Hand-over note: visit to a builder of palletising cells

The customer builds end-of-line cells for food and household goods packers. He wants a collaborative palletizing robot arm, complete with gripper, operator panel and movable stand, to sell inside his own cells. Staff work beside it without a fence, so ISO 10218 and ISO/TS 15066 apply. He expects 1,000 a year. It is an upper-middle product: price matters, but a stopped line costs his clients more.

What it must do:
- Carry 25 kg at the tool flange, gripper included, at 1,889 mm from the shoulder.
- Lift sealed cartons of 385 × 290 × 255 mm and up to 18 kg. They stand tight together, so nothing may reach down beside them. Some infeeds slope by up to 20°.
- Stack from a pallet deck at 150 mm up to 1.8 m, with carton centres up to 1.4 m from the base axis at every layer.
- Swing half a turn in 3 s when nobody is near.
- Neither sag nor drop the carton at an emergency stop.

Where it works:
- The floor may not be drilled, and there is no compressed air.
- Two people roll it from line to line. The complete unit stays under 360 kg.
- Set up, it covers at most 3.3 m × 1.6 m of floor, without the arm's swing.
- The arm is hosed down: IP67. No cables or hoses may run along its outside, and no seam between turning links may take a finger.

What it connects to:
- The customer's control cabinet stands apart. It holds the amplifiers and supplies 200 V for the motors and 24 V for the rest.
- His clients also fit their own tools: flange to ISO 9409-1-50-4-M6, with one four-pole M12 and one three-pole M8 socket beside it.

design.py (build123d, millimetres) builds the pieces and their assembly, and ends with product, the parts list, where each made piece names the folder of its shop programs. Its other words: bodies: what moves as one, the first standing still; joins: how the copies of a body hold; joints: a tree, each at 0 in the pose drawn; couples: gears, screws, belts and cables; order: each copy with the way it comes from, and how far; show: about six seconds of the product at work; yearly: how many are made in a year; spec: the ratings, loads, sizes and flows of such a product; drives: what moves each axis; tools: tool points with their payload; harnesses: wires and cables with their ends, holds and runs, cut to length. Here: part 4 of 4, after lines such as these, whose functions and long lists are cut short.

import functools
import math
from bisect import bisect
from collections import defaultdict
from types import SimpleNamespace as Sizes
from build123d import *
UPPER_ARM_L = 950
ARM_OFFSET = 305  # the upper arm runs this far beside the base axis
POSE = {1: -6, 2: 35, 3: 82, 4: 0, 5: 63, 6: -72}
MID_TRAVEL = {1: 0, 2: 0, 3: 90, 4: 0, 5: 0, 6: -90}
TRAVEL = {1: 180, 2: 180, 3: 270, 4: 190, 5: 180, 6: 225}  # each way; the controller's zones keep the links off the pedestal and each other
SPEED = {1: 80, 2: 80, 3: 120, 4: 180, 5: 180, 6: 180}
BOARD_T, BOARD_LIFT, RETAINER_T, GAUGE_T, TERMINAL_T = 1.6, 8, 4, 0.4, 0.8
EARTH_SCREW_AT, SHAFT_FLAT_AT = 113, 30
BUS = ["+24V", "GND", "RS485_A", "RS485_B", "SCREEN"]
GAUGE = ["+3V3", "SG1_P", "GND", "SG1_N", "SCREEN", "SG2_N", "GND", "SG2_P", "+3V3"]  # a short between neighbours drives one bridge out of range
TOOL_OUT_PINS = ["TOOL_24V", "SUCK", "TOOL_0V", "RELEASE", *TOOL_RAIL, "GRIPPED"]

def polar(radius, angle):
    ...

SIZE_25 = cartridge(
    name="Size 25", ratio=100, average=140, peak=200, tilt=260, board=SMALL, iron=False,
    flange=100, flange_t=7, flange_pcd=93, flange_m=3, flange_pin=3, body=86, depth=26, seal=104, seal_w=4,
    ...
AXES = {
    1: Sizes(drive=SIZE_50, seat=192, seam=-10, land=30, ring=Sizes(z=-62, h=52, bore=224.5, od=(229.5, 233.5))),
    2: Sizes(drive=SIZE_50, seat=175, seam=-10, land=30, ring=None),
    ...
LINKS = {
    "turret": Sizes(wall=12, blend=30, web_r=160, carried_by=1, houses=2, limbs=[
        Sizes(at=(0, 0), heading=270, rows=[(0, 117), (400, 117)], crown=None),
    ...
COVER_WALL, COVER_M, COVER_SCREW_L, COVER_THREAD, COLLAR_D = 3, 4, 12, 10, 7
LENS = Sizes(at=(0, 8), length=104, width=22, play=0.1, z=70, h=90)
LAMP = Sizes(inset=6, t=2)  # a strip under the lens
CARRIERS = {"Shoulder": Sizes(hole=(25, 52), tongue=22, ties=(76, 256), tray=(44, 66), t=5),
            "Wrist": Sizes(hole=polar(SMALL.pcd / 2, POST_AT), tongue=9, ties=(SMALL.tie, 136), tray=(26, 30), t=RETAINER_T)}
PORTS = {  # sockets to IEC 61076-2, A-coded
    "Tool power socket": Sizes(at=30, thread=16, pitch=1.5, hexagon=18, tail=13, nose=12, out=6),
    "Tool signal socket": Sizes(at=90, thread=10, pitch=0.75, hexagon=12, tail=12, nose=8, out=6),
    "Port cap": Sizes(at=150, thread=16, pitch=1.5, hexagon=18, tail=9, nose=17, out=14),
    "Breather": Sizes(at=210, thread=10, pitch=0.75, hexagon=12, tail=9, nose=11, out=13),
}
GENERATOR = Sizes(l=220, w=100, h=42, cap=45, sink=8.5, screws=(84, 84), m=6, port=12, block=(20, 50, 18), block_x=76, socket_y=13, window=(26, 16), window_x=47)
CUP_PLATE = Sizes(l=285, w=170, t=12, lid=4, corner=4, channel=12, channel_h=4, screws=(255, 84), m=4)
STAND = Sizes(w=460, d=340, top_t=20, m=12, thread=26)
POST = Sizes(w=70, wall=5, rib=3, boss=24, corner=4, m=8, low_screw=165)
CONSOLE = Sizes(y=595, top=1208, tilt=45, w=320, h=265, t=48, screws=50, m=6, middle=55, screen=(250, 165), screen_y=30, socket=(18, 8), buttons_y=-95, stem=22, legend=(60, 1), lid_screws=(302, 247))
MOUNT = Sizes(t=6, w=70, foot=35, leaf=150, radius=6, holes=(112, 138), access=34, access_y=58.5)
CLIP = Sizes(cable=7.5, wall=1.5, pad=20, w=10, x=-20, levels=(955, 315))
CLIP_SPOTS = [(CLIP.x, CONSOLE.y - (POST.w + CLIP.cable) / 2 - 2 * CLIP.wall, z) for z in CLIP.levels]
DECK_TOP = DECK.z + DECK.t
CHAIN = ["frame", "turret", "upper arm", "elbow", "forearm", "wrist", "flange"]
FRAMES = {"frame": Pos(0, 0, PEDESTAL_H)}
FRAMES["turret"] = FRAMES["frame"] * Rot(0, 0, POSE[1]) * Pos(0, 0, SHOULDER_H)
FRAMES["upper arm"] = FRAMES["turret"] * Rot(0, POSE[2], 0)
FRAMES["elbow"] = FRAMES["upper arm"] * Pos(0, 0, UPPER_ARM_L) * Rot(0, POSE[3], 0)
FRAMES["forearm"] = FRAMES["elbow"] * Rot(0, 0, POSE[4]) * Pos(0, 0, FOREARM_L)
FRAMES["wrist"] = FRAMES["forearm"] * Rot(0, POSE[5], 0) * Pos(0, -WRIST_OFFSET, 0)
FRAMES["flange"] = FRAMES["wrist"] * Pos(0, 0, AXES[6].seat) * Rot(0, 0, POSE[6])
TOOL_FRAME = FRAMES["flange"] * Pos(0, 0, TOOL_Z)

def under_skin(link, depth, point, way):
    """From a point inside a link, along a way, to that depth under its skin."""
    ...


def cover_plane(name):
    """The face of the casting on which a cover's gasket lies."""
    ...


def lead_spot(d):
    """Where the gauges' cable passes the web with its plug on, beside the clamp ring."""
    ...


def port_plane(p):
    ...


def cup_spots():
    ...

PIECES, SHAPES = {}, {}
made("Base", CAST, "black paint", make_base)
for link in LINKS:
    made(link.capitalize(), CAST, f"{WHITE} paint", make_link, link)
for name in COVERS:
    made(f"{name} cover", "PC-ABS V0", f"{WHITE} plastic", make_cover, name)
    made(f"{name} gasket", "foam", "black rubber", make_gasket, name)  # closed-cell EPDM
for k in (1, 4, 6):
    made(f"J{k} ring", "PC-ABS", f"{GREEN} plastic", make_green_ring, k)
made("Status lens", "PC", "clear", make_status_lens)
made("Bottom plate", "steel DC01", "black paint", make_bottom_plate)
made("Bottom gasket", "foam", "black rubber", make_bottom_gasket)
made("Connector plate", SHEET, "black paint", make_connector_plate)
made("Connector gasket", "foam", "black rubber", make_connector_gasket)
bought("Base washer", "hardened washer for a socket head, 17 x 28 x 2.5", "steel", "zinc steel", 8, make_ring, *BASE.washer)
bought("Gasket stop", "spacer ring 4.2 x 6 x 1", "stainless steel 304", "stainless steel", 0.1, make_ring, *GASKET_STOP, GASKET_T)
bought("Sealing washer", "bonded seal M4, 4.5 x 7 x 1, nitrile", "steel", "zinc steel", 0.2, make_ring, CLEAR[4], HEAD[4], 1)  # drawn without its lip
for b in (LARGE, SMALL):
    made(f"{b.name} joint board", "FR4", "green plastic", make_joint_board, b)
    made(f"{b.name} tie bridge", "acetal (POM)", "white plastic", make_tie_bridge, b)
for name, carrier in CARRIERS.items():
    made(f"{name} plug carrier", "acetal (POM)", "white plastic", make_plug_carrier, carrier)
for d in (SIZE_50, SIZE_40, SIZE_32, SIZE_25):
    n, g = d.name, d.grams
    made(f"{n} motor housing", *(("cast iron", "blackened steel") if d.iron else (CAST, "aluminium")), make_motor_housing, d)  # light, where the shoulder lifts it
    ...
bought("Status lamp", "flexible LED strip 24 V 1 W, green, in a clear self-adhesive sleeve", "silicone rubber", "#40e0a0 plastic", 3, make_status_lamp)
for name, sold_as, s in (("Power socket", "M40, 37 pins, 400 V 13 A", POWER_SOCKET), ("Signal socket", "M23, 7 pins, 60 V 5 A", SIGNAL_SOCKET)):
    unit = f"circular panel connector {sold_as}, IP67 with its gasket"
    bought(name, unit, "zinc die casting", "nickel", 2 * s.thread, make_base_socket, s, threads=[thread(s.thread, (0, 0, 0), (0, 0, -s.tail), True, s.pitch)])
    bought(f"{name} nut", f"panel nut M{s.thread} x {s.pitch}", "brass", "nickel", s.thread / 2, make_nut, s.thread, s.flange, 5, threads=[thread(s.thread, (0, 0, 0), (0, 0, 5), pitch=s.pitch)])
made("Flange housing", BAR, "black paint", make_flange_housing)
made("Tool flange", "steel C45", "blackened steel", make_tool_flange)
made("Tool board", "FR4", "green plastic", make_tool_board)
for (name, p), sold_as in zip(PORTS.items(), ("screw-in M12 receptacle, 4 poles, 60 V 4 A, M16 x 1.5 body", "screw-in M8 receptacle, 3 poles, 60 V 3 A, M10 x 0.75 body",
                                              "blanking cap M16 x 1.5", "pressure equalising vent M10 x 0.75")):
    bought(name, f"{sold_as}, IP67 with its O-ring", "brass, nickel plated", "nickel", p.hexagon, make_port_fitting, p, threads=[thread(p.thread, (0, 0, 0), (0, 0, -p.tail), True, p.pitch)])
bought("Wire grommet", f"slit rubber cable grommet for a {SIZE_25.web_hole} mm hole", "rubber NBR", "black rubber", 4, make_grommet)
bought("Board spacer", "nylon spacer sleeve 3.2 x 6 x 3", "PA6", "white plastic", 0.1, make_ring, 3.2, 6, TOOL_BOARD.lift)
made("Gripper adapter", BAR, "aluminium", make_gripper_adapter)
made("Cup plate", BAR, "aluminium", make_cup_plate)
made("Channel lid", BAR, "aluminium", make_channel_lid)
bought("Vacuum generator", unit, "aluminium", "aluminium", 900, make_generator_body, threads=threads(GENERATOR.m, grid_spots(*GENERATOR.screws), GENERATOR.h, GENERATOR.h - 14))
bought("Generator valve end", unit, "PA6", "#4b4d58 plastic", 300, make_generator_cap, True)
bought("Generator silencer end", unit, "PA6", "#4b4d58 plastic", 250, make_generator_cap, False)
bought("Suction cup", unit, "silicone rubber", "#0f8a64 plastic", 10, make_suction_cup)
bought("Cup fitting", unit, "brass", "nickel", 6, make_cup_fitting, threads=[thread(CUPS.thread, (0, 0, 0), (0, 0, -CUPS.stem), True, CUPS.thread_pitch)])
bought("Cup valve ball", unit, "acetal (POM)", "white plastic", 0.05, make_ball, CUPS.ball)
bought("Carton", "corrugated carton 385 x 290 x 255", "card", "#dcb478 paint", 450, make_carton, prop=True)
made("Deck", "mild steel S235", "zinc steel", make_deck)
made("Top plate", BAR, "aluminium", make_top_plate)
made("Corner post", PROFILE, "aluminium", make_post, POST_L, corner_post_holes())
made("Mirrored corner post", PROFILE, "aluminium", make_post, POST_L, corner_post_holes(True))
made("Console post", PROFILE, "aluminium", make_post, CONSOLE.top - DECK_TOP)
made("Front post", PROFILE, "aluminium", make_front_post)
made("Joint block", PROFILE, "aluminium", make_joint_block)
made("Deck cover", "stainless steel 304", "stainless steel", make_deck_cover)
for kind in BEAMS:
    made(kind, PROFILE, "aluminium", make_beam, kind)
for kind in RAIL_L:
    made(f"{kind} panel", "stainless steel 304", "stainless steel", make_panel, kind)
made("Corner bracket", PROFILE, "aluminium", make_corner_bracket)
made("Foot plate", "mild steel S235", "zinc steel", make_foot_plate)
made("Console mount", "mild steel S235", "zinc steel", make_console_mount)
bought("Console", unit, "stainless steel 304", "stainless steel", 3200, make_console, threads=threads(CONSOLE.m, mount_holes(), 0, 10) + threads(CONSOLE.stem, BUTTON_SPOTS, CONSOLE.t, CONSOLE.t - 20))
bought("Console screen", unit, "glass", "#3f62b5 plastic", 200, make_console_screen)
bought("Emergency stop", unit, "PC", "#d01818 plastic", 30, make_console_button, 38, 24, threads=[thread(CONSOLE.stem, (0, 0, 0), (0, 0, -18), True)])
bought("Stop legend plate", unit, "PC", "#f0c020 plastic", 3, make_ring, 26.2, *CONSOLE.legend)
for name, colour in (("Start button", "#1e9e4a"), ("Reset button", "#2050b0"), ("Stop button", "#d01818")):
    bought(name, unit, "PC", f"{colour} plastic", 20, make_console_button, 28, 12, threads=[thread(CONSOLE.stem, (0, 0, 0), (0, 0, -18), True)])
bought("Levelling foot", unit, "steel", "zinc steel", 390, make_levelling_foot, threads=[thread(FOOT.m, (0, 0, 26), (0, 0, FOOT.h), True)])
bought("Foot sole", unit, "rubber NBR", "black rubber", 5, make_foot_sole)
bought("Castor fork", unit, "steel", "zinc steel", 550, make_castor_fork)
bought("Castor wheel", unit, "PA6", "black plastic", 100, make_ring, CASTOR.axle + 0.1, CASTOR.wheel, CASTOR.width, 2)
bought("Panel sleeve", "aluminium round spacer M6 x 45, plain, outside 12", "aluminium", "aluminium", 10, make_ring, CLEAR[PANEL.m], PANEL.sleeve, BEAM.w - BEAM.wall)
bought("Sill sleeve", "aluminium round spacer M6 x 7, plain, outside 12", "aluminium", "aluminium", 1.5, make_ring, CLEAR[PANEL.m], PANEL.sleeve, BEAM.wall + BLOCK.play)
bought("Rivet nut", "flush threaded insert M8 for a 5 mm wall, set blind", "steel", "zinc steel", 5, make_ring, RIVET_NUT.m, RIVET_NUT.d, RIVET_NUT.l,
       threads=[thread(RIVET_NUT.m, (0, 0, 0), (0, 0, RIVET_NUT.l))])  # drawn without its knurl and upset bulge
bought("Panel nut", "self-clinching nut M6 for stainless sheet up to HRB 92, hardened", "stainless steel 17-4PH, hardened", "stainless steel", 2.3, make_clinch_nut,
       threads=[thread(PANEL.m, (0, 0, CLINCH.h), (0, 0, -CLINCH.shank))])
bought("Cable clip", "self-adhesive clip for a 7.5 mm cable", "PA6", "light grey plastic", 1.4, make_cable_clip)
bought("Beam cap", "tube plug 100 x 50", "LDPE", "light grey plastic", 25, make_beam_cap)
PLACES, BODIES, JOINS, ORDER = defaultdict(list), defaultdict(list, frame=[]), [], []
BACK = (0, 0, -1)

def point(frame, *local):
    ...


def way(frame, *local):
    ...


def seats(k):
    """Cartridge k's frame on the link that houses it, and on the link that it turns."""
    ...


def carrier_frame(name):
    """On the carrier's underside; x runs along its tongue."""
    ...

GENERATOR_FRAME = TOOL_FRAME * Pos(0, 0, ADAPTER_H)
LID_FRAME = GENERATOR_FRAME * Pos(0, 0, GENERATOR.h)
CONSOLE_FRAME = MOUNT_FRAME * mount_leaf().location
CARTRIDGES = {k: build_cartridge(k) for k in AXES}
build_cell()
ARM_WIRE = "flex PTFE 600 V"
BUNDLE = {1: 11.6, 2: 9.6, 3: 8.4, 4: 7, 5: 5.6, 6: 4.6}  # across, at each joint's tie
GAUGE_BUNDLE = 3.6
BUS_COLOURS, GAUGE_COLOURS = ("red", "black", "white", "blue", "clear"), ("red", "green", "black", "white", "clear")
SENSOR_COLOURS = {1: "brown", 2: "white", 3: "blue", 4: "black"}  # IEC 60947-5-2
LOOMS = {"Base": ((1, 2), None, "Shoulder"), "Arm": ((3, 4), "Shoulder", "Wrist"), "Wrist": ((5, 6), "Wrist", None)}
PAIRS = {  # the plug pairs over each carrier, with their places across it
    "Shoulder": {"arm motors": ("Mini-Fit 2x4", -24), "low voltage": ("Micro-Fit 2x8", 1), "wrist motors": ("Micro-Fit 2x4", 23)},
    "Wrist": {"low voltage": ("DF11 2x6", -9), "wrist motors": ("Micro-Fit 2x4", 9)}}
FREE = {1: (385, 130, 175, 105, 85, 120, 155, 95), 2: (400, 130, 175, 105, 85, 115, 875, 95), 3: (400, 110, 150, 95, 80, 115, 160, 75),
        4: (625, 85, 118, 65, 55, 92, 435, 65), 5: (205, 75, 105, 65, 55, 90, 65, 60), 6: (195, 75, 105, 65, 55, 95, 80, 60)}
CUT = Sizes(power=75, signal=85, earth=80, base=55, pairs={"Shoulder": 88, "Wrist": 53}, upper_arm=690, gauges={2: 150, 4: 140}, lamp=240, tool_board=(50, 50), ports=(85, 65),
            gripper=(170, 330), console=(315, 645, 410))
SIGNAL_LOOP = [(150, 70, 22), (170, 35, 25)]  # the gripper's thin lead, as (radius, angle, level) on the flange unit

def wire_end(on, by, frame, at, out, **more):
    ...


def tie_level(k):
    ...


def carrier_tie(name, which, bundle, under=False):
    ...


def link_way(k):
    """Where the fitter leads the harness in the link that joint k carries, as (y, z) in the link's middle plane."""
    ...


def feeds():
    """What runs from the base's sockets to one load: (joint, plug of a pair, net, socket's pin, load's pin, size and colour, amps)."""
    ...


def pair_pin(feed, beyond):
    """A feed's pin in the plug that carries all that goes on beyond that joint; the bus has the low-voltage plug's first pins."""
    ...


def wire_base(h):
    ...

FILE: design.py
def wire_pairs(h, name, half, tie):
    """This harness's half, "in" or "out", of the plug pairs over a carrier."""
    c, frame, mate = CARRIERS[name], carrier_frame(name), "out" if half == "in" else "in"
    other = next(loom for loom, (_, *carriers) in LOOMS.items() if name in carriers and loom != h.name)
    toward = 1 if (half == "in") == (name == "Shoulder") else -1
    for plug, (by, y) in PAIRS[name].items():
        h.ends[f"{plug} {half}"] = wire_end(f"{name} plug carrier-1", by, frame, (sum(c.ties) / 2, y, c.t + 6), (toward, 0, 0), row=way(frame, 0, 1, 0), mates=f"{other}.{plug} {mate}")
        h.runs.append([tie, CUT.pairs[name], f"{plug} {half}"])


def wire_joint(h, k, onward):
    d, c, here, z = AXES[k].drive, CARTRIDGES[k], seats(k)[0], tie_level(k)
    through, motor, earth, brake, bus_in, bus_out = FREE[k][:6]
    h.holds[f"tie{k}"] = carrier_tie("Wrist", 0, BUNDLE[k]) if k == 5 else {"tie": c.bridge, "at": point(here, d.board.tie, 0, z), "along": way(here, -1, 0, 0)}
    h.ends[f"motor{k}"] = wire_end(c.windings, d.plug, here, (0, d.socket_r, d.shield_back - 2), BACK, row=way(here, 1, 0, 0))
    h.ends[f"earth{k}"] = wire_end(c.earth, f"ring M{d.earth_m}", here, (*d.earth_spot, d.shield_back), (*polar(1, EARTH_SCREW_AT), 0), row=way(here, *BACK))
    h.ends[f"brake{k}"] = wire_end(c.brake, "JST PH 2", here, (0, -d.brake_socket_r, d.brake_back), BACK, row=way(here, 1, 0, 0))
    bore = [point(here, 0, 0, level) for level in (d.board_z + 12, d.hub_top - 12)]
    h.runs += [[f"tie{k}", through, *bore, *link_way(k), onward],
               [f"tie{k}", motor, point(here, 8, d.socket_r / 2, z - 2), f"motor{k}"],
               [f"tie{k}", earth, point(here, 0, d.socket_r / 2, z - 2), point(here, *polar(d.case / 2 + 10, EARTH_SCREW_AT), d.brake_back), f"earth{k}"],
               [f"tie{k}", brake, point(here, 8, -d.brake_socket_r / 2, z - 2), f"brake{k}"]]
    for half, ref, length, x in (("in", "J1", bus_in, 0), ("out", "J2", bus_out, d.board.tie + 6)):
        h.ends[f"bus{k} {half}"] = {"board": c.board, "ref": ref, "keyed": "the two bus sockets are wired alike, so either plug goes in either"}
        h.runs.append([f"tie{k}", length, point(here, x, d.board.plug_r / 2 + 4, z - 4), f"bus{k} {half}"])


def arm_harness(name):
    joints, start, finish = LOOMS[name]
    h = Sizes(name=name, after="Connector gasket-1", ends={}, holds={}, runs=[], wires=[], cables=[])
    if start == "Shoulder":
        h.holds["first"] = carrier_tie(start, 1, BUNDLE[3])
        h.runs.append({"via": ["first", CUT.upper_arm, point(FRAMES["upper arm"], 0, -ARM_OFFSET, UPPER_ARM_L / 2), "tie3"], "cover": "braid"})
    if start:
        wire_pairs(h, start, "in", "first" if start == "Shoulder" else "tie5")
    else:
        wire_base(h)
    for k, onward in zip(joints, (f"tie{joints[1]}", "last")):
        wire_joint(h, k, onward)
    if finish:
        h.holds["last"] = carrier_tie(finish, int(finish == "Wrist"), BUNDLE[joints[1] + 1])
        wire_pairs(h, finish, "out", "last")
    else:
        h.holds["last"] = {"by": "Wire grommet-1", "after": "Wire grommet-1", "at": point(FRAMES["flange"], 0, 0, SIZE_25.web_back - 3), "along": way(FRAMES["flange"], 0, 0, 1)}
        for end, ref, length in zip(("bus end", "tool"), ("J1", "J2"), CUT.tool_board):
            h.ends[end] = {"board": "Tool board-1", "ref": ref}
            h.runs.append(["last", length, end])

    for feed in feeds():
        k, plug, net, source, load, wire, amps = feed
        if k >= joints[0]:
            source = f"{plug} in.{pair_pin(feed, joints[0] - 1)}" if start else source
            h.wires.append([net, source, load if k in joints else f"{plug} out.{pair_pin(feed, joints[1])}", f"{wire} {ARM_WIRE}", amps])
    stops = ["low voltage in" if start else "signal", *(f"bus{k} {half}" for k in joints for half in ("in", "out")), "low voltage out" if finish else "bus end"]
    cores = [[net, str(n), str(n), colour] for n, (net, colour) in enumerate(zip(BUS, BUS_COLOURS), 1)]
    for a, b in zip(stops[::2], stops[1::2]):
        h.wires += [[net, f"{a}.{pin}", f"{b}.{pin}", f"AWG26 {colour} {ARM_WIRE}", 0.3] for net, pin, _, colour in cores[:2]]
        h.cables.append({"kind": "2x0.05 screened twisted pair with drain wire, PTFE robot cable 600 V", "d": 1.6, "from": a, "to": b, "cores": [[*core, 0.05] for core in cores[2:]]})
    return vars(h)


def gauge_harness(k):
    """A screened cable from each of sensor k's two bridges to one plug on the next board; they lie apart from the motors' wires."""
    d, there = AXES[k].drive, seats(k)[1]
    ends = {"gauges": wire_end(CARTRIDGES[k].gauges, "lead", there, (d.spoke_r, 0, d.rim_top + GAUGE_T), (0, 0, 1), pitch=0.6, row=way(there, 0, 1, 0)),
            "board": {"board": CARTRIDGES[k + 1].board if k < 6 else "Tool board-1", "ref": "J3"}}
    cables = [{"kind": "4x0.05 screened PTFE cable with drain wire, 600 V", "d": 1.8, "from": "gauges", "to": "board",
               "cores": [[GAUGE[pin - 1], str(pin), str(pin), colour, 0.01] for pin, colour in zip(pins, GAUGE_COLOURS)]} for pins in (range(1, 6), range(9, 4, -1))]
    run, holds = ["gauges", FREE[k][6], point(there, *lead_spot(d), d.web_back + 2)], {}
    if k == 2:  # in the two long links they are held before the plug
        arm, (z, radius) = LINKS["upper arm"], LINKS["upper arm"].limbs[1].rows[-2]
        holds["tie"] = {"by": "glue", "on": "Upper arm-1", "at": point(FRAMES["upper arm"], radius - arm.wall - GAUGE_BUNDLE / 2, -ARM_OFFSET, z), "along": way(FRAMES["upper arm"], 0, 0, 1)}
        run += [point(FRAMES["upper arm"], 45, -ARM_OFFSET, UPPER_ARM_L / 2), "tie", CUT.gauges[k]]
    if k == 4:
        holds["tie"] = carrier_tie("Wrist", 1, GAUGE_BUNDLE, under=True)
        run += [point(FRAMES["forearm"], 25, 0, -300), "tie", CUT.gauges[k]]
    return {"name": f"J{k} gauges", "after": "Connector gasket-1", "ends": ends, "holds": holds, "runs": [[*run, "board"]], "cables": cables}


def thermistor_harness(k):
    d, c, here = AXES[k].drive, CARTRIDGES[k], seats(k)[0]
    ends = {"winding": wire_end(c.windings, "lead", here, (d.socket / 2, d.socket_r, d.shield_back - 1), (1, 0, 0), pitch=1, row=way(here, 0, 1, 0)), "board": {"board": c.board, "ref": "J4"}}
    wires = [[net, f"winding.{n}", f"board.{n}", f"AWG28 {colour} {ARM_WIRE}", 0.001] for n, net, colour in ((1, "NTC", "yellow"), (2, "GND", "black"))]
    return {"name": f"J{k} thermistor", "after": c.board, "ends": ends, "runs": [["winding", FREE[k][7], "board"]], "wires": wires}


def lamp_harness():
    """Long enough to be plugged in while the turret's cover is held off. The lamp sockets of the J1 and J3 boards stay empty."""
    plane = cover_plane("Turret")
    lead_at = under_skin("turret", COVER_WALL + LAMP.t, tuple(plane.from_local_coords(LENS.at)), tuple(plane.z_dir))
    ends = {"board": {"board": CARTRIDGES[2].board, "ref": "J5"}, "lamp": wire_end("Status lamp-1", "lead", FRAMES["turret"], lead_at, tuple(-plane.z_dir))}
    wires = [[net, f"board.{n}", f"lamp.{n}", f"AWG26 {colour} {ARM_WIRE}", 0.04] for n, net, colour in ((1, "+24V", "red"), (2, "LAMP", "green"))]
    return {"name": "Lamp", "after": "Turret gasket-1", "ends": ends, "runs": [["board", CUT.lamp, "lamp"]], "wires": wires}


def tool_harnesses():
    """From the tool board to the flange's two sockets, and the generator's two leads that plug into them."""
    inside, leads, nets = {"name": "Tool sockets", "after": "Connector gasket-1", "ends": {"board": {"board": "Tool board-1", "ref": "J4"}}, "runs": [], "wires": []}, [], enumerate(TOOL_OUT_PINS, 1)
    for n, (name, plug, pins) in enumerate((("Tool power socket", "M12 4", (1, 2, 3, 4)), ("Tool signal socket", "M8 3", (1, 3, 4)))):
        port, face = PORTS[name], FRAMES["flange"] * port_plane(PORTS[name]).location
        cores = [(pin, *next(nets), SENSOR_COLOURS[pin], 1.5 if pin % 2 and not n else 0.02) for pin in pins]
        inside["ends"][name] = wire_end(f"{name}-1", "solder", face, (0, 0, -port.tail), BACK, pitch=2)
        inside["runs"].append(["board", CUT.ports[n], name])
        inside["wires"] += [[net, f"board.{place}", f"{name}.{pin}", f"AWG26 {colour} {ARM_WIRE}", amps] for pin, place, net, colour, amps in cores]
        outlet = (GENERATOR.block_x + GENERATOR.block[0] / 2, (2 * n - 1) * GENERATOR.socket_y, -GENERATOR.block[2] / 2)
        ends = {"plug": wire_end(f"{name}-1", plug, face, (0, 0, port.out), (0, 0, 1)), "generator": wire_end("Generator valve end-1", "lead", GENERATOR_FRAME, outlet, (1, 0, 0))}
        cable = {"kind": f"{len(pins)}x0.25 black PUR cable", "d": 4.4 - 0.6 * n, "from": "plug", "to": "generator", "cores": [[net, str(pin), str(pin), colour, amps] for pin, _, net, colour, amps in cores]}
        loop = [point(FRAMES["flange"], *polar(r, angle), z) for r, angle, z in SIGNAL_LOOP] if n else []
        leads.append({"name": f"Gripper {name.split()[1]} lead", "ends": ends, "runs": [["plug", CUT.gripper[n], *loop, "generator"]], "cables": [cable]})
    return [inside, *leads]


def console_harness():
    """Plugged in through the mount, and clipped down the post; it goes on to the controller."""
    ends = {"console": wire_end("Console-1", "M12 12", CONSOLE_FRAME, (0, MOUNT.access_y, -CONSOLE.socket[1]), BACK), "controller": {"by": "open", "at": [-STAND.w / 2 - 60, CLIP_SPOTS[0][1] - 30, DECK_TOP], "out": [1, 0, 0]}}
    holds = {name: {"by": f"Cable clip-{n + 1}", "at": list(CLIP_SPOTS[n]), "along": list(BACK)} for n, name in enumerate(("upper", "lower"))}
    return {"name": "Console", "ends": ends, "holds": holds, "runs": [["console", CUT.console[0], [-POST.w / 2, CONSOLE.y - 80, CONSOLE.top - 90], "upper", CUT.console[1], "lower", CUT.console[2], "controller"]],
            "cables": [{"kind": "12x0.25 black screened cable", "d": CLIP.cable, "from": "console", "to": "controller", "amps": 0.7}]}


HARNESSES = [*map(arm_harness, LOOMS), *map(gauge_harness, AXES), *map(thermistor_harness, AXES), lamp_harness(), *tool_harnesses(), console_harness()]

def copies(piece):
    shape = SHAPES[piece]()
    return [place * shape for place in PLACES[piece]]


if __name__ == "__main__":
    assembly = Compound(children=[
        *copies("Base"),  # Base
        *copies("Turret"),  # Turret
        *copies("Upper arm"),  # Upper arm
        *copies("Elbow"),  # Elbow
        *copies("Forearm"),  # Forearm
        *copies("Wrist"),  # Wrist
        *copies("Turret cover"),  # Turret cover
        *copies("Turret gasket"),  # Turret gasket
        *copies("Shoulder cover"),  # Shoulder cover
        *copies("Shoulder gasket"),  # Shoulder gasket
        *copies("Arm head cover"),  # Arm head cover
        *copies("Arm head gasket"),  # Arm head gasket
        *copies("Elbow cover"),  # Elbow cover
        *copies("Elbow gasket"),  # Elbow gasket
        *copies("Forearm cover"),  # Forearm cover
        *copies("Forearm gasket"),  # Forearm gasket
        *copies("Wrist cover"),  # Wrist cover
        *copies("Wrist gasket"),  # Wrist gasket
        *copies("J1 ring"),  # J1 ring
        *copies("J4 ring"),  # J4 ring
        *copies("J6 ring"),  # J6 ring
        *copies("Status lens"),  # Status lens
        *copies("Bottom plate"),  # Bottom plate
        *copies("Bottom gasket"),  # Bottom gasket
        *copies("Connector plate"),  # Connector plate
        *copies("Connector gasket"),  # Connector gasket
        *copies("Base washer"),  # Base washer
        *copies("Gasket stop"),  # Gasket stop
        *copies("Sealing washer"),  # Sealing washer
        *copies("Large joint board"),  # Large joint board
        *copies("Large tie bridge"),  # Large tie bridge
        *copies("Small joint board"),  # Small joint board
        *copies("Small tie bridge"),  # Small tie bridge
        *copies("Shoulder plug carrier"),  # Shoulder plug carrier
        *copies("Wrist plug carrier"),  # Wrist plug carrier
        *copies("Size 50 motor housing"),  # Size 50 motor housing
        *copies("Size 50 end shield"),  # Size 50 end shield
        *copies("Size 50 rotor hub"),  # Size 50 rotor hub
        *copies("Size 50 rotor shaft"),  # Size 50 rotor shaft
        *copies("Size 50 torque sensor"),  # Size 50 torque sensor
        *copies("Size 50 cable tube"),  # Size 50 cable tube
        *copies("Size 50 tube guide"),  # Size 50 tube guide
        *copies("Size 50 clamp ring"),  # Size 50 clamp ring
        *copies("Size 50 reducer housing"),  # Size 50 reducer housing
        *copies("Size 50 flexspline"),  # Size 50 flexspline
        *copies("Size 50 wave generator"),  # Size 50 wave generator
        *copies("Size 50 input seal"),  # Size 50 input seal
        *copies("Size 50 stator"),  # Size 50 stator
        *copies("Size 50 windings"),  # Size 50 windings
        *copies("Size 50 rotor"),  # Size 50 rotor
        *copies("Bearing 6810 outer ring"),  # Bearing 6810 outer ring
        *copies("Bearing 6810 inner ring"),  # Bearing 6810 inner ring
        *copies("Size 50 wave spring"),  # Size 50 wave spring
        *copies("Size 50 brake body"),  # Size 50 brake body
        *copies("Size 50 brake armature"),  # Size 50 brake armature
        *copies("Size 50 brake disc"),  # Size 50 brake disc
        *copies("Size 50 motor code ring"),  # Size 50 motor code ring
        *copies("Size 50 output code ring"),  # Size 50 output code ring
        *copies("Size 50 gauge bridge"),  # Size 50 gauge bridge
        *copies("Size 50 joint seal"),  # Size 50 joint seal
        *copies("Size 50 wear sleeve"),  # Size 50 wear sleeve
        *copies("Size 40 motor housing"),  # Size 40 motor housing
        *copies("Size 40 end shield"),  # Size 40 end shield
        *copies("Size 40 rotor hub"),  # Size 40 rotor hub
        *copies("Size 40 rotor shaft"),  # Size 40 rotor shaft
        *copies("Size 40 torque sensor"),  # Size 40 torque sensor
        *copies("Size 40 cable tube"),  # Size 40 cable tube
        *copies("Size 40 tube guide"),  # Size 40 tube guide
        *copies("Size 40 clamp ring"),  # Size 40 clamp ring
        *copies("Size 40 reducer housing"),  # Size 40 reducer housing
        *copies("Size 40 flexspline"),  # Size 40 flexspline
        *copies("Size 40 wave generator"),  # Size 40 wave generator
        *copies("Size 40 input seal"),  # Size 40 input seal
        *copies("Size 40 stator"),  # Size 40 stator
        *copies("Size 40 windings"),  # Size 40 windings
        *copies("Size 40 rotor"),  # Size 40 rotor
        *copies("Bearing 6808 outer ring"),  # Bearing 6808 outer ring
        *copies("Bearing 6808 inner ring"),  # Bearing 6808 inner ring
        *copies("Size 40 wave spring"),  # Size 40 wave spring
        *copies("Size 40 brake body"),  # Size 40 brake body
        *copies("Size 40 brake armature"),  # Size 40 brake armature
        *copies("Size 40 brake disc"),  # Size 40 brake disc
        *copies("Size 40 motor code ring"),  # Size 40 motor code ring
        *copies("Size 40 output code ring"),  # Size 40 output code ring
        *copies("Size 40 gauge bridge"),  # Size 40 gauge bridge
        *copies("Size 40 joint seal"),  # Size 40 joint seal
        *copies("Size 40 wear sleeve"),  # Size 40 wear sleeve
        *copies("Size 32 motor housing"),  # Size 32 motor housing
        *copies("Size 32 end shield"),  # Size 32 end shield
        *copies("Size 32 rotor hub"),  # Size 32 rotor hub
        *copies("Size 32 rotor shaft"),  # Size 32 rotor shaft
        *copies("Size 32 torque sensor"),  # Size 32 torque sensor
        *copies("Size 32 cable tube"),  # Size 32 cable tube
        *copies("Size 32 tube guide"),  # Size 32 tube guide
        *copies("Size 32 clamp ring"),  # Size 32 clamp ring
        *copies("Size 32 reducer housing"),  # Size 32 reducer housing
        *copies("Size 32 flexspline"),  # Size 32 flexspline
        *copies("Size 32 wave generator"),  # Size 32 wave generator
        *copies("Size 32 input seal"),  # Size 32 input seal
        *copies("Size 32 stator"),  # Size 32 stator
        *copies("Size 32 windings"),  # Size 32 windings
        *copies("Size 32 rotor"),  # Size 32 rotor
        *copies("Bearing 6806 outer ring"),  # Bearing 6806 outer ring
        *copies("Bearing 6806 inner ring"),  # Bearing 6806 inner ring
        *copies("Size 32 wave spring"),  # Size 32 wave spring
        *copies("Size 32 brake body"),  # Size 32 brake body
        *copies("Size 32 brake armature"),  # Size 32 brake armature
        *copies("Size 32 brake disc"),  # Size 32 brake disc
        *copies("Size 32 motor code ring"),  # Size 32 motor code ring
        *copies("Size 32 output code ring"),  # Size 32 output code ring
        *copies("Size 32 gauge bridge"),  # Size 32 gauge bridge
        *copies("Size 32 joint seal"),  # Size 32 joint seal
        *copies("Size 32 wear sleeve"),  # Size 32 wear sleeve
        *copies("Size 25 motor housing"),  # Size 25 motor housing
        *copies("Size 25 end shield"),  # Size 25 end shield
        *copies("Size 25 rotor hub"),  # Size 25 rotor hub
        *copies("Size 25 rotor shaft"),  # Size 25 rotor shaft
        *copies("Size 25 torque sensor"),  # Size 25 torque sensor
        *copies("Size 25 cable tube"),  # Size 25 cable tube
        *copies("Size 25 tube guide"),  # Size 25 tube guide
        *copies("Size 25 clamp ring"),  # Size 25 clamp ring
        *copies("Size 25 reducer housing"),  # Size 25 reducer housing
        *copies("Size 25 flexspline"),  # Size 25 flexspline
        *copies("Size 25 wave generator"),  # Size 25 wave generator
        *copies("Size 25 input seal"),  # Size 25 input seal
        *copies("Size 25 stator"),  # Size 25 stator
        *copies("Size 25 windings"),  # Size 25 windings
        *copies("Size 25 rotor"),  # Size 25 rotor
        *copies("Bearing 6805 outer ring"),  # Bearing 6805 outer ring
        *copies("Bearing 6805 inner ring"),  # Bearing 6805 inner ring
        *copies("Size 25 wave spring"),  # Size 25 wave spring
        *copies("Size 25 brake body"),  # Size 25 brake body
        *copies("Size 25 brake armature"),  # Size 25 brake armature
        *copies("Size 25 brake disc"),  # Size 25 brake disc
        *copies("Size 25 motor code ring"),  # Size 25 motor code ring
        *copies("Size 25 output code ring"),  # Size 25 output code ring
        *copies("Size 25 gauge bridge"),  # Size 25 gauge bridge
        *copies("Size 25 joint seal"),  # Size 25 joint seal
        *copies("Size 25 wear sleeve"),  # Size 25 wear sleeve
        *copies("Status lamp"),  # Status lamp
        *copies("Power socket"),  # Power socket
        *copies("Power socket nut"),  # Power socket nut
        *copies("Signal socket"),  # Signal socket
        *copies("Signal socket nut"),  # Signal socket nut
        *copies("Flange housing"),  # Flange housing
        *copies("Tool flange"),  # Tool flange
        *copies("Tool board"),  # Tool board
        *copies("Tool power socket"),  # Tool power socket
        *copies("Tool signal socket"),  # Tool signal socket
        *copies("Port cap"),  # Port cap
        *copies("Breather"),  # Breather
        *copies("Wire grommet"),  # Wire grommet
        *copies("Board spacer"),  # Board spacer
        *copies("Gripper adapter"),  # Gripper adapter
        *copies("Cup plate"),  # Cup plate
        *copies("Channel lid"),  # Channel lid
        *copies("Vacuum generator"),  # Vacuum generator
        *copies("Generator valve end"),  # Generator valve end
        *copies("Generator silencer end"),  # Generator silencer end
        *copies("Suction cup"),  # Suction cup
        *copies("Cup fitting"),  # Cup fitting
        *copies("Cup valve ball"),  # Cup valve ball
        *copies("Carton"),  # Carton
        *copies("Deck"),  # Deck
        *copies("Top plate"),  # Top plate
        *copies("Corner post"),  # Corner post
        *copies("Mirrored corner post"),  # Mirrored corner post
        *copies("Console post"),  # Console post
        *copies("Front post"),  # Front post
        *copies("Joint block"),  # Joint block
        *copies("Deck cover"),  # Deck cover
        *copies("Outrigger"),  # Outrigger
        *copies("Deck beam"),  # Deck beam
        *copies("Cross beam"),  # Cross beam
        *copies("Front rail"),  # Front rail
        *copies("Front sill"),  # Front sill
        *copies("Side rail"),  # Side rail
        *copies("Side sill"),  # Side sill
        *copies("Front panel"),  # Front panel
        *copies("Side panel"),  # Side panel
        *copies("Corner bracket"),  # Corner bracket
        *copies("Foot plate"),  # Foot plate
        *copies("Console mount"),  # Console mount
        *copies("Console"),  # Console
        *copies("Console screen"),  # Console screen
        *copies("Emergency stop"),  # Emergency stop
        *copies("Stop legend plate"),  # Stop legend plate
        *copies("Start button"),  # Start button
        *copies("Reset button"),  # Reset button
        *copies("Stop button"),  # Stop button
        *copies("Levelling foot"),  # Levelling foot
        *copies("Foot sole"),  # Foot sole
        *copies("Castor fork"),  # Castor fork
        *copies("Castor wheel"),  # Castor wheel
        *copies("Panel sleeve"),  # Panel sleeve
        *copies("Sill sleeve"),  # Sill sleeve
        *copies("Rivet nut"),  # Rivet nut
        *copies("Cable clip"),  # Cable clip
        *copies("Beam cap"),  # Beam cap
        *copies("Screw M5x16"),  # Screw M5x16
        *copies("Screw M4x6"),  # Screw M4x6
        *copies("Screw M4x35"),  # Screw M4x35
        *copies("Set screw"),  # Set screw
        *copies("Standoff M3x8"),  # Standoff M3x8
        *copies("Standoff M3x12"),  # Standoff M3x12
        *copies("Screw M8x25"),  # Screw M8x25
        *copies("Screw M3x8"),  # Screw M3x8
        *copies("Screw M3x12"),  # Screw M3x12
        *copies("Screw M4x16"),  # Screw M4x16
        *copies("Screw M4x12"),  # Screw M4x12
        *copies("Screw M4x30"),  # Screw M4x30
        *copies("Screw M6x20"),  # Screw M6x20
        *copies("Screw M3x25"),  # Screw M3x25
        *copies("Screw M6x16"),  # Screw M6x16
        *copies("Screw M3x16"),  # Screw M3x16
        *copies("Screw M3x6"),  # Screw M3x6
        *copies("Screw M10x180"),  # Screw M10x180
        *copies("Screw M12x35"),  # Screw M12x35
        *copies("Button screw M8x10"),  # Button screw M8x10
        *copies("Screw M10x30"),  # Screw M10x30
        *copies("Screw M10x35"),  # Screw M10x35
        *copies("Screw M8x30"),  # Screw M8x30
        *copies("Screw M8x16"),  # Screw M8x16
        *copies("Lock nut"),  # Lock nut
        *copies("Washer"),  # Washer
        *copies("Outrigger washer"),  # Outrigger washer
        *copies("Screw M10x20"),  # Screw M10x20
        *copies("Screw M8x20"),  # Screw M8x20
        *copies("Panel nut"),  # Panel nut
        *copies("Screw M6x60"),  # Screw M6x60
        *copies("Button screw M8x16"),  # Button screw M8x16
        *copies("Dowel 10x24"),  # Dowel 10x24
        *copies("Diamond pin 10x24"),  # Diamond pin 10x24
        *copies("Diamond pin 8x20"),  # Diamond pin 8x20
        *copies("Diamond pin 6x16"),  # Diamond pin 6x16
        *copies("Diamond pin 6x14"),  # Diamond pin 6x14
        *copies("Diamond pin 4x12"),  # Diamond pin 4x12
        *copies("Diamond pin 3x10"),  # Diamond pin 3x10
        *copies("Screw M12x30"),  # Screw M12x30
        *copies("Screw M12x25"),  # Screw M12x25
        *copies("Screw M6x12"),  # Screw M6x12
        *copies("Screw M8x40"),  # Screw M8x40
        *copies("Screw M12x40"),  # Screw M12x40
        *copies("Screw M6x25"),  # Screw M6x25
        *copies("Screw M5x20"),  # Screw M5x20
        *copies("Standoff M3x20"),  # Standoff M3x20
        *copies("Screw M3x10"),  # Screw M3x10
        *copies("Earth stud"),  # Earth stud
        *copies("Earth nut"),  # Earth nut
        *copies("Screw M4x10"),  # Screw M4x10
        *copies("O-ring 86x1.5"),  # O-ring 86x1.5
        *copies("Screw M16x50"),  # Screw M16x50
        *copies("O-ring 16x2"),  # O-ring 16x2
    ])

JOINTS, COUPLES, DRIVES = [], [], []
for k, axis in AXES.items():
    d, c, (here, there) = axis.drive, CARTRIDGES[k], seats(k)
    line = {"type": "hinge", "on": CHAIN[k - 1], "at": point(here, 0, 0, 0), "axis": way(FRAMES[CHAIN[k]], *((0, 0, 1) if k in (1, 4, 6) else (0, 1, 0)))}
    JOINTS.append({"name": f"J{k}", "moves": CHAIN[k], "range": [MID_TRAVEL[k] + side * TRAVEL[k] - POSE[k] for side in (-1, 1)], **line})
    JOINTS.append({"name": f"J{k} rotor", "moves": f"J{k} rotor", **line})
    COUPLES.append({"follows": f"J{k} rotor", "drive": f"J{k}", "ratio": -d.ratio, "between": [c.generator, c.output], "unit": True})
    DRIVES.append({"joint": f"J{k}", "by": [c.stator, c.rotor], "rated": d.rated, "peak": d.peak, "speed": SPEED[k], "brake": True})

product = {
    "name": "Collaborative palletizing robot arm, 25 kg, on its pedestal",
    "yearly": 1000,
    "pieces": PIECES,
    "bodies": dict(BODIES),
    "joins": JOINS,
    "joints": JOINTS,
    "couples": COUPLES,
    "drives": DRIVES,
    "tools": [{"on": "Tool flange-1", "at": point(TOOL_FRAME, 0, 0, 0), "payload_kg": 25}],
    "harnesses": HARNESSES,
    "order": ORDER,
    "show": [
        {"move": {"J1": 0, "J2": 6, "J3": 9, "J4": 0, "J5": -15, "J6": 0}, "seconds": 0.8},
        {"move": {"J1": -15, "J2": -14, "J3": 8, "J4": 0, "J5": 6, "J6": 20}, "seconds": 0.9},
        {"move": {"J1": -85, "J2": -20, "J3": 24, "J4": 25, "J5": -15, "J6": 60}, "seconds": 1.4},
        {"move": {"J1": -170, "J2": -5, "J3": 5, "J4": 0, "J5": 0, "J6": 76}, "seconds": 1.7},
        {"move": {"J1": -170, "J2": 27, "J3": 12, "J4": 0, "J5": -39, "J6": 76}, "seconds": 1},
        {"move": {"J1": -150, "J2": -8, "J3": 6, "J4": 0, "J5": 2, "J6": 60}, "seconds": 0.9},
        {"move": {"J1": 12, "J2": 0, "J3": 0, "J4": 0, "J5": 0, "J6": -12}, "seconds": 3.2},
    ],
    "spec": {
        "grams": 311000,
        "volts": 200,
        "ip": 67,  # of the arm
        "loads": [{"on": "Cup plate-1", "newtons": 245, "way": list(BACK)}, {"on": "Console-1", "newtons": 200, "way": way(CONSOLE_FRAME, *BACK)}],
        "flows": [{"of": "air", "bar": 0.6, "bore": 3, "in": point(LID_FRAME, *cup_spots()[0], CUP_PLATE.lid + CUP_PLATE.t + 6), "out": point(LID_FRAME, 0, 0, -10)}],  # 0.6 bar of vacuum
        "mates": [["Tool flange-1", "PCD 50"]],
    },
}
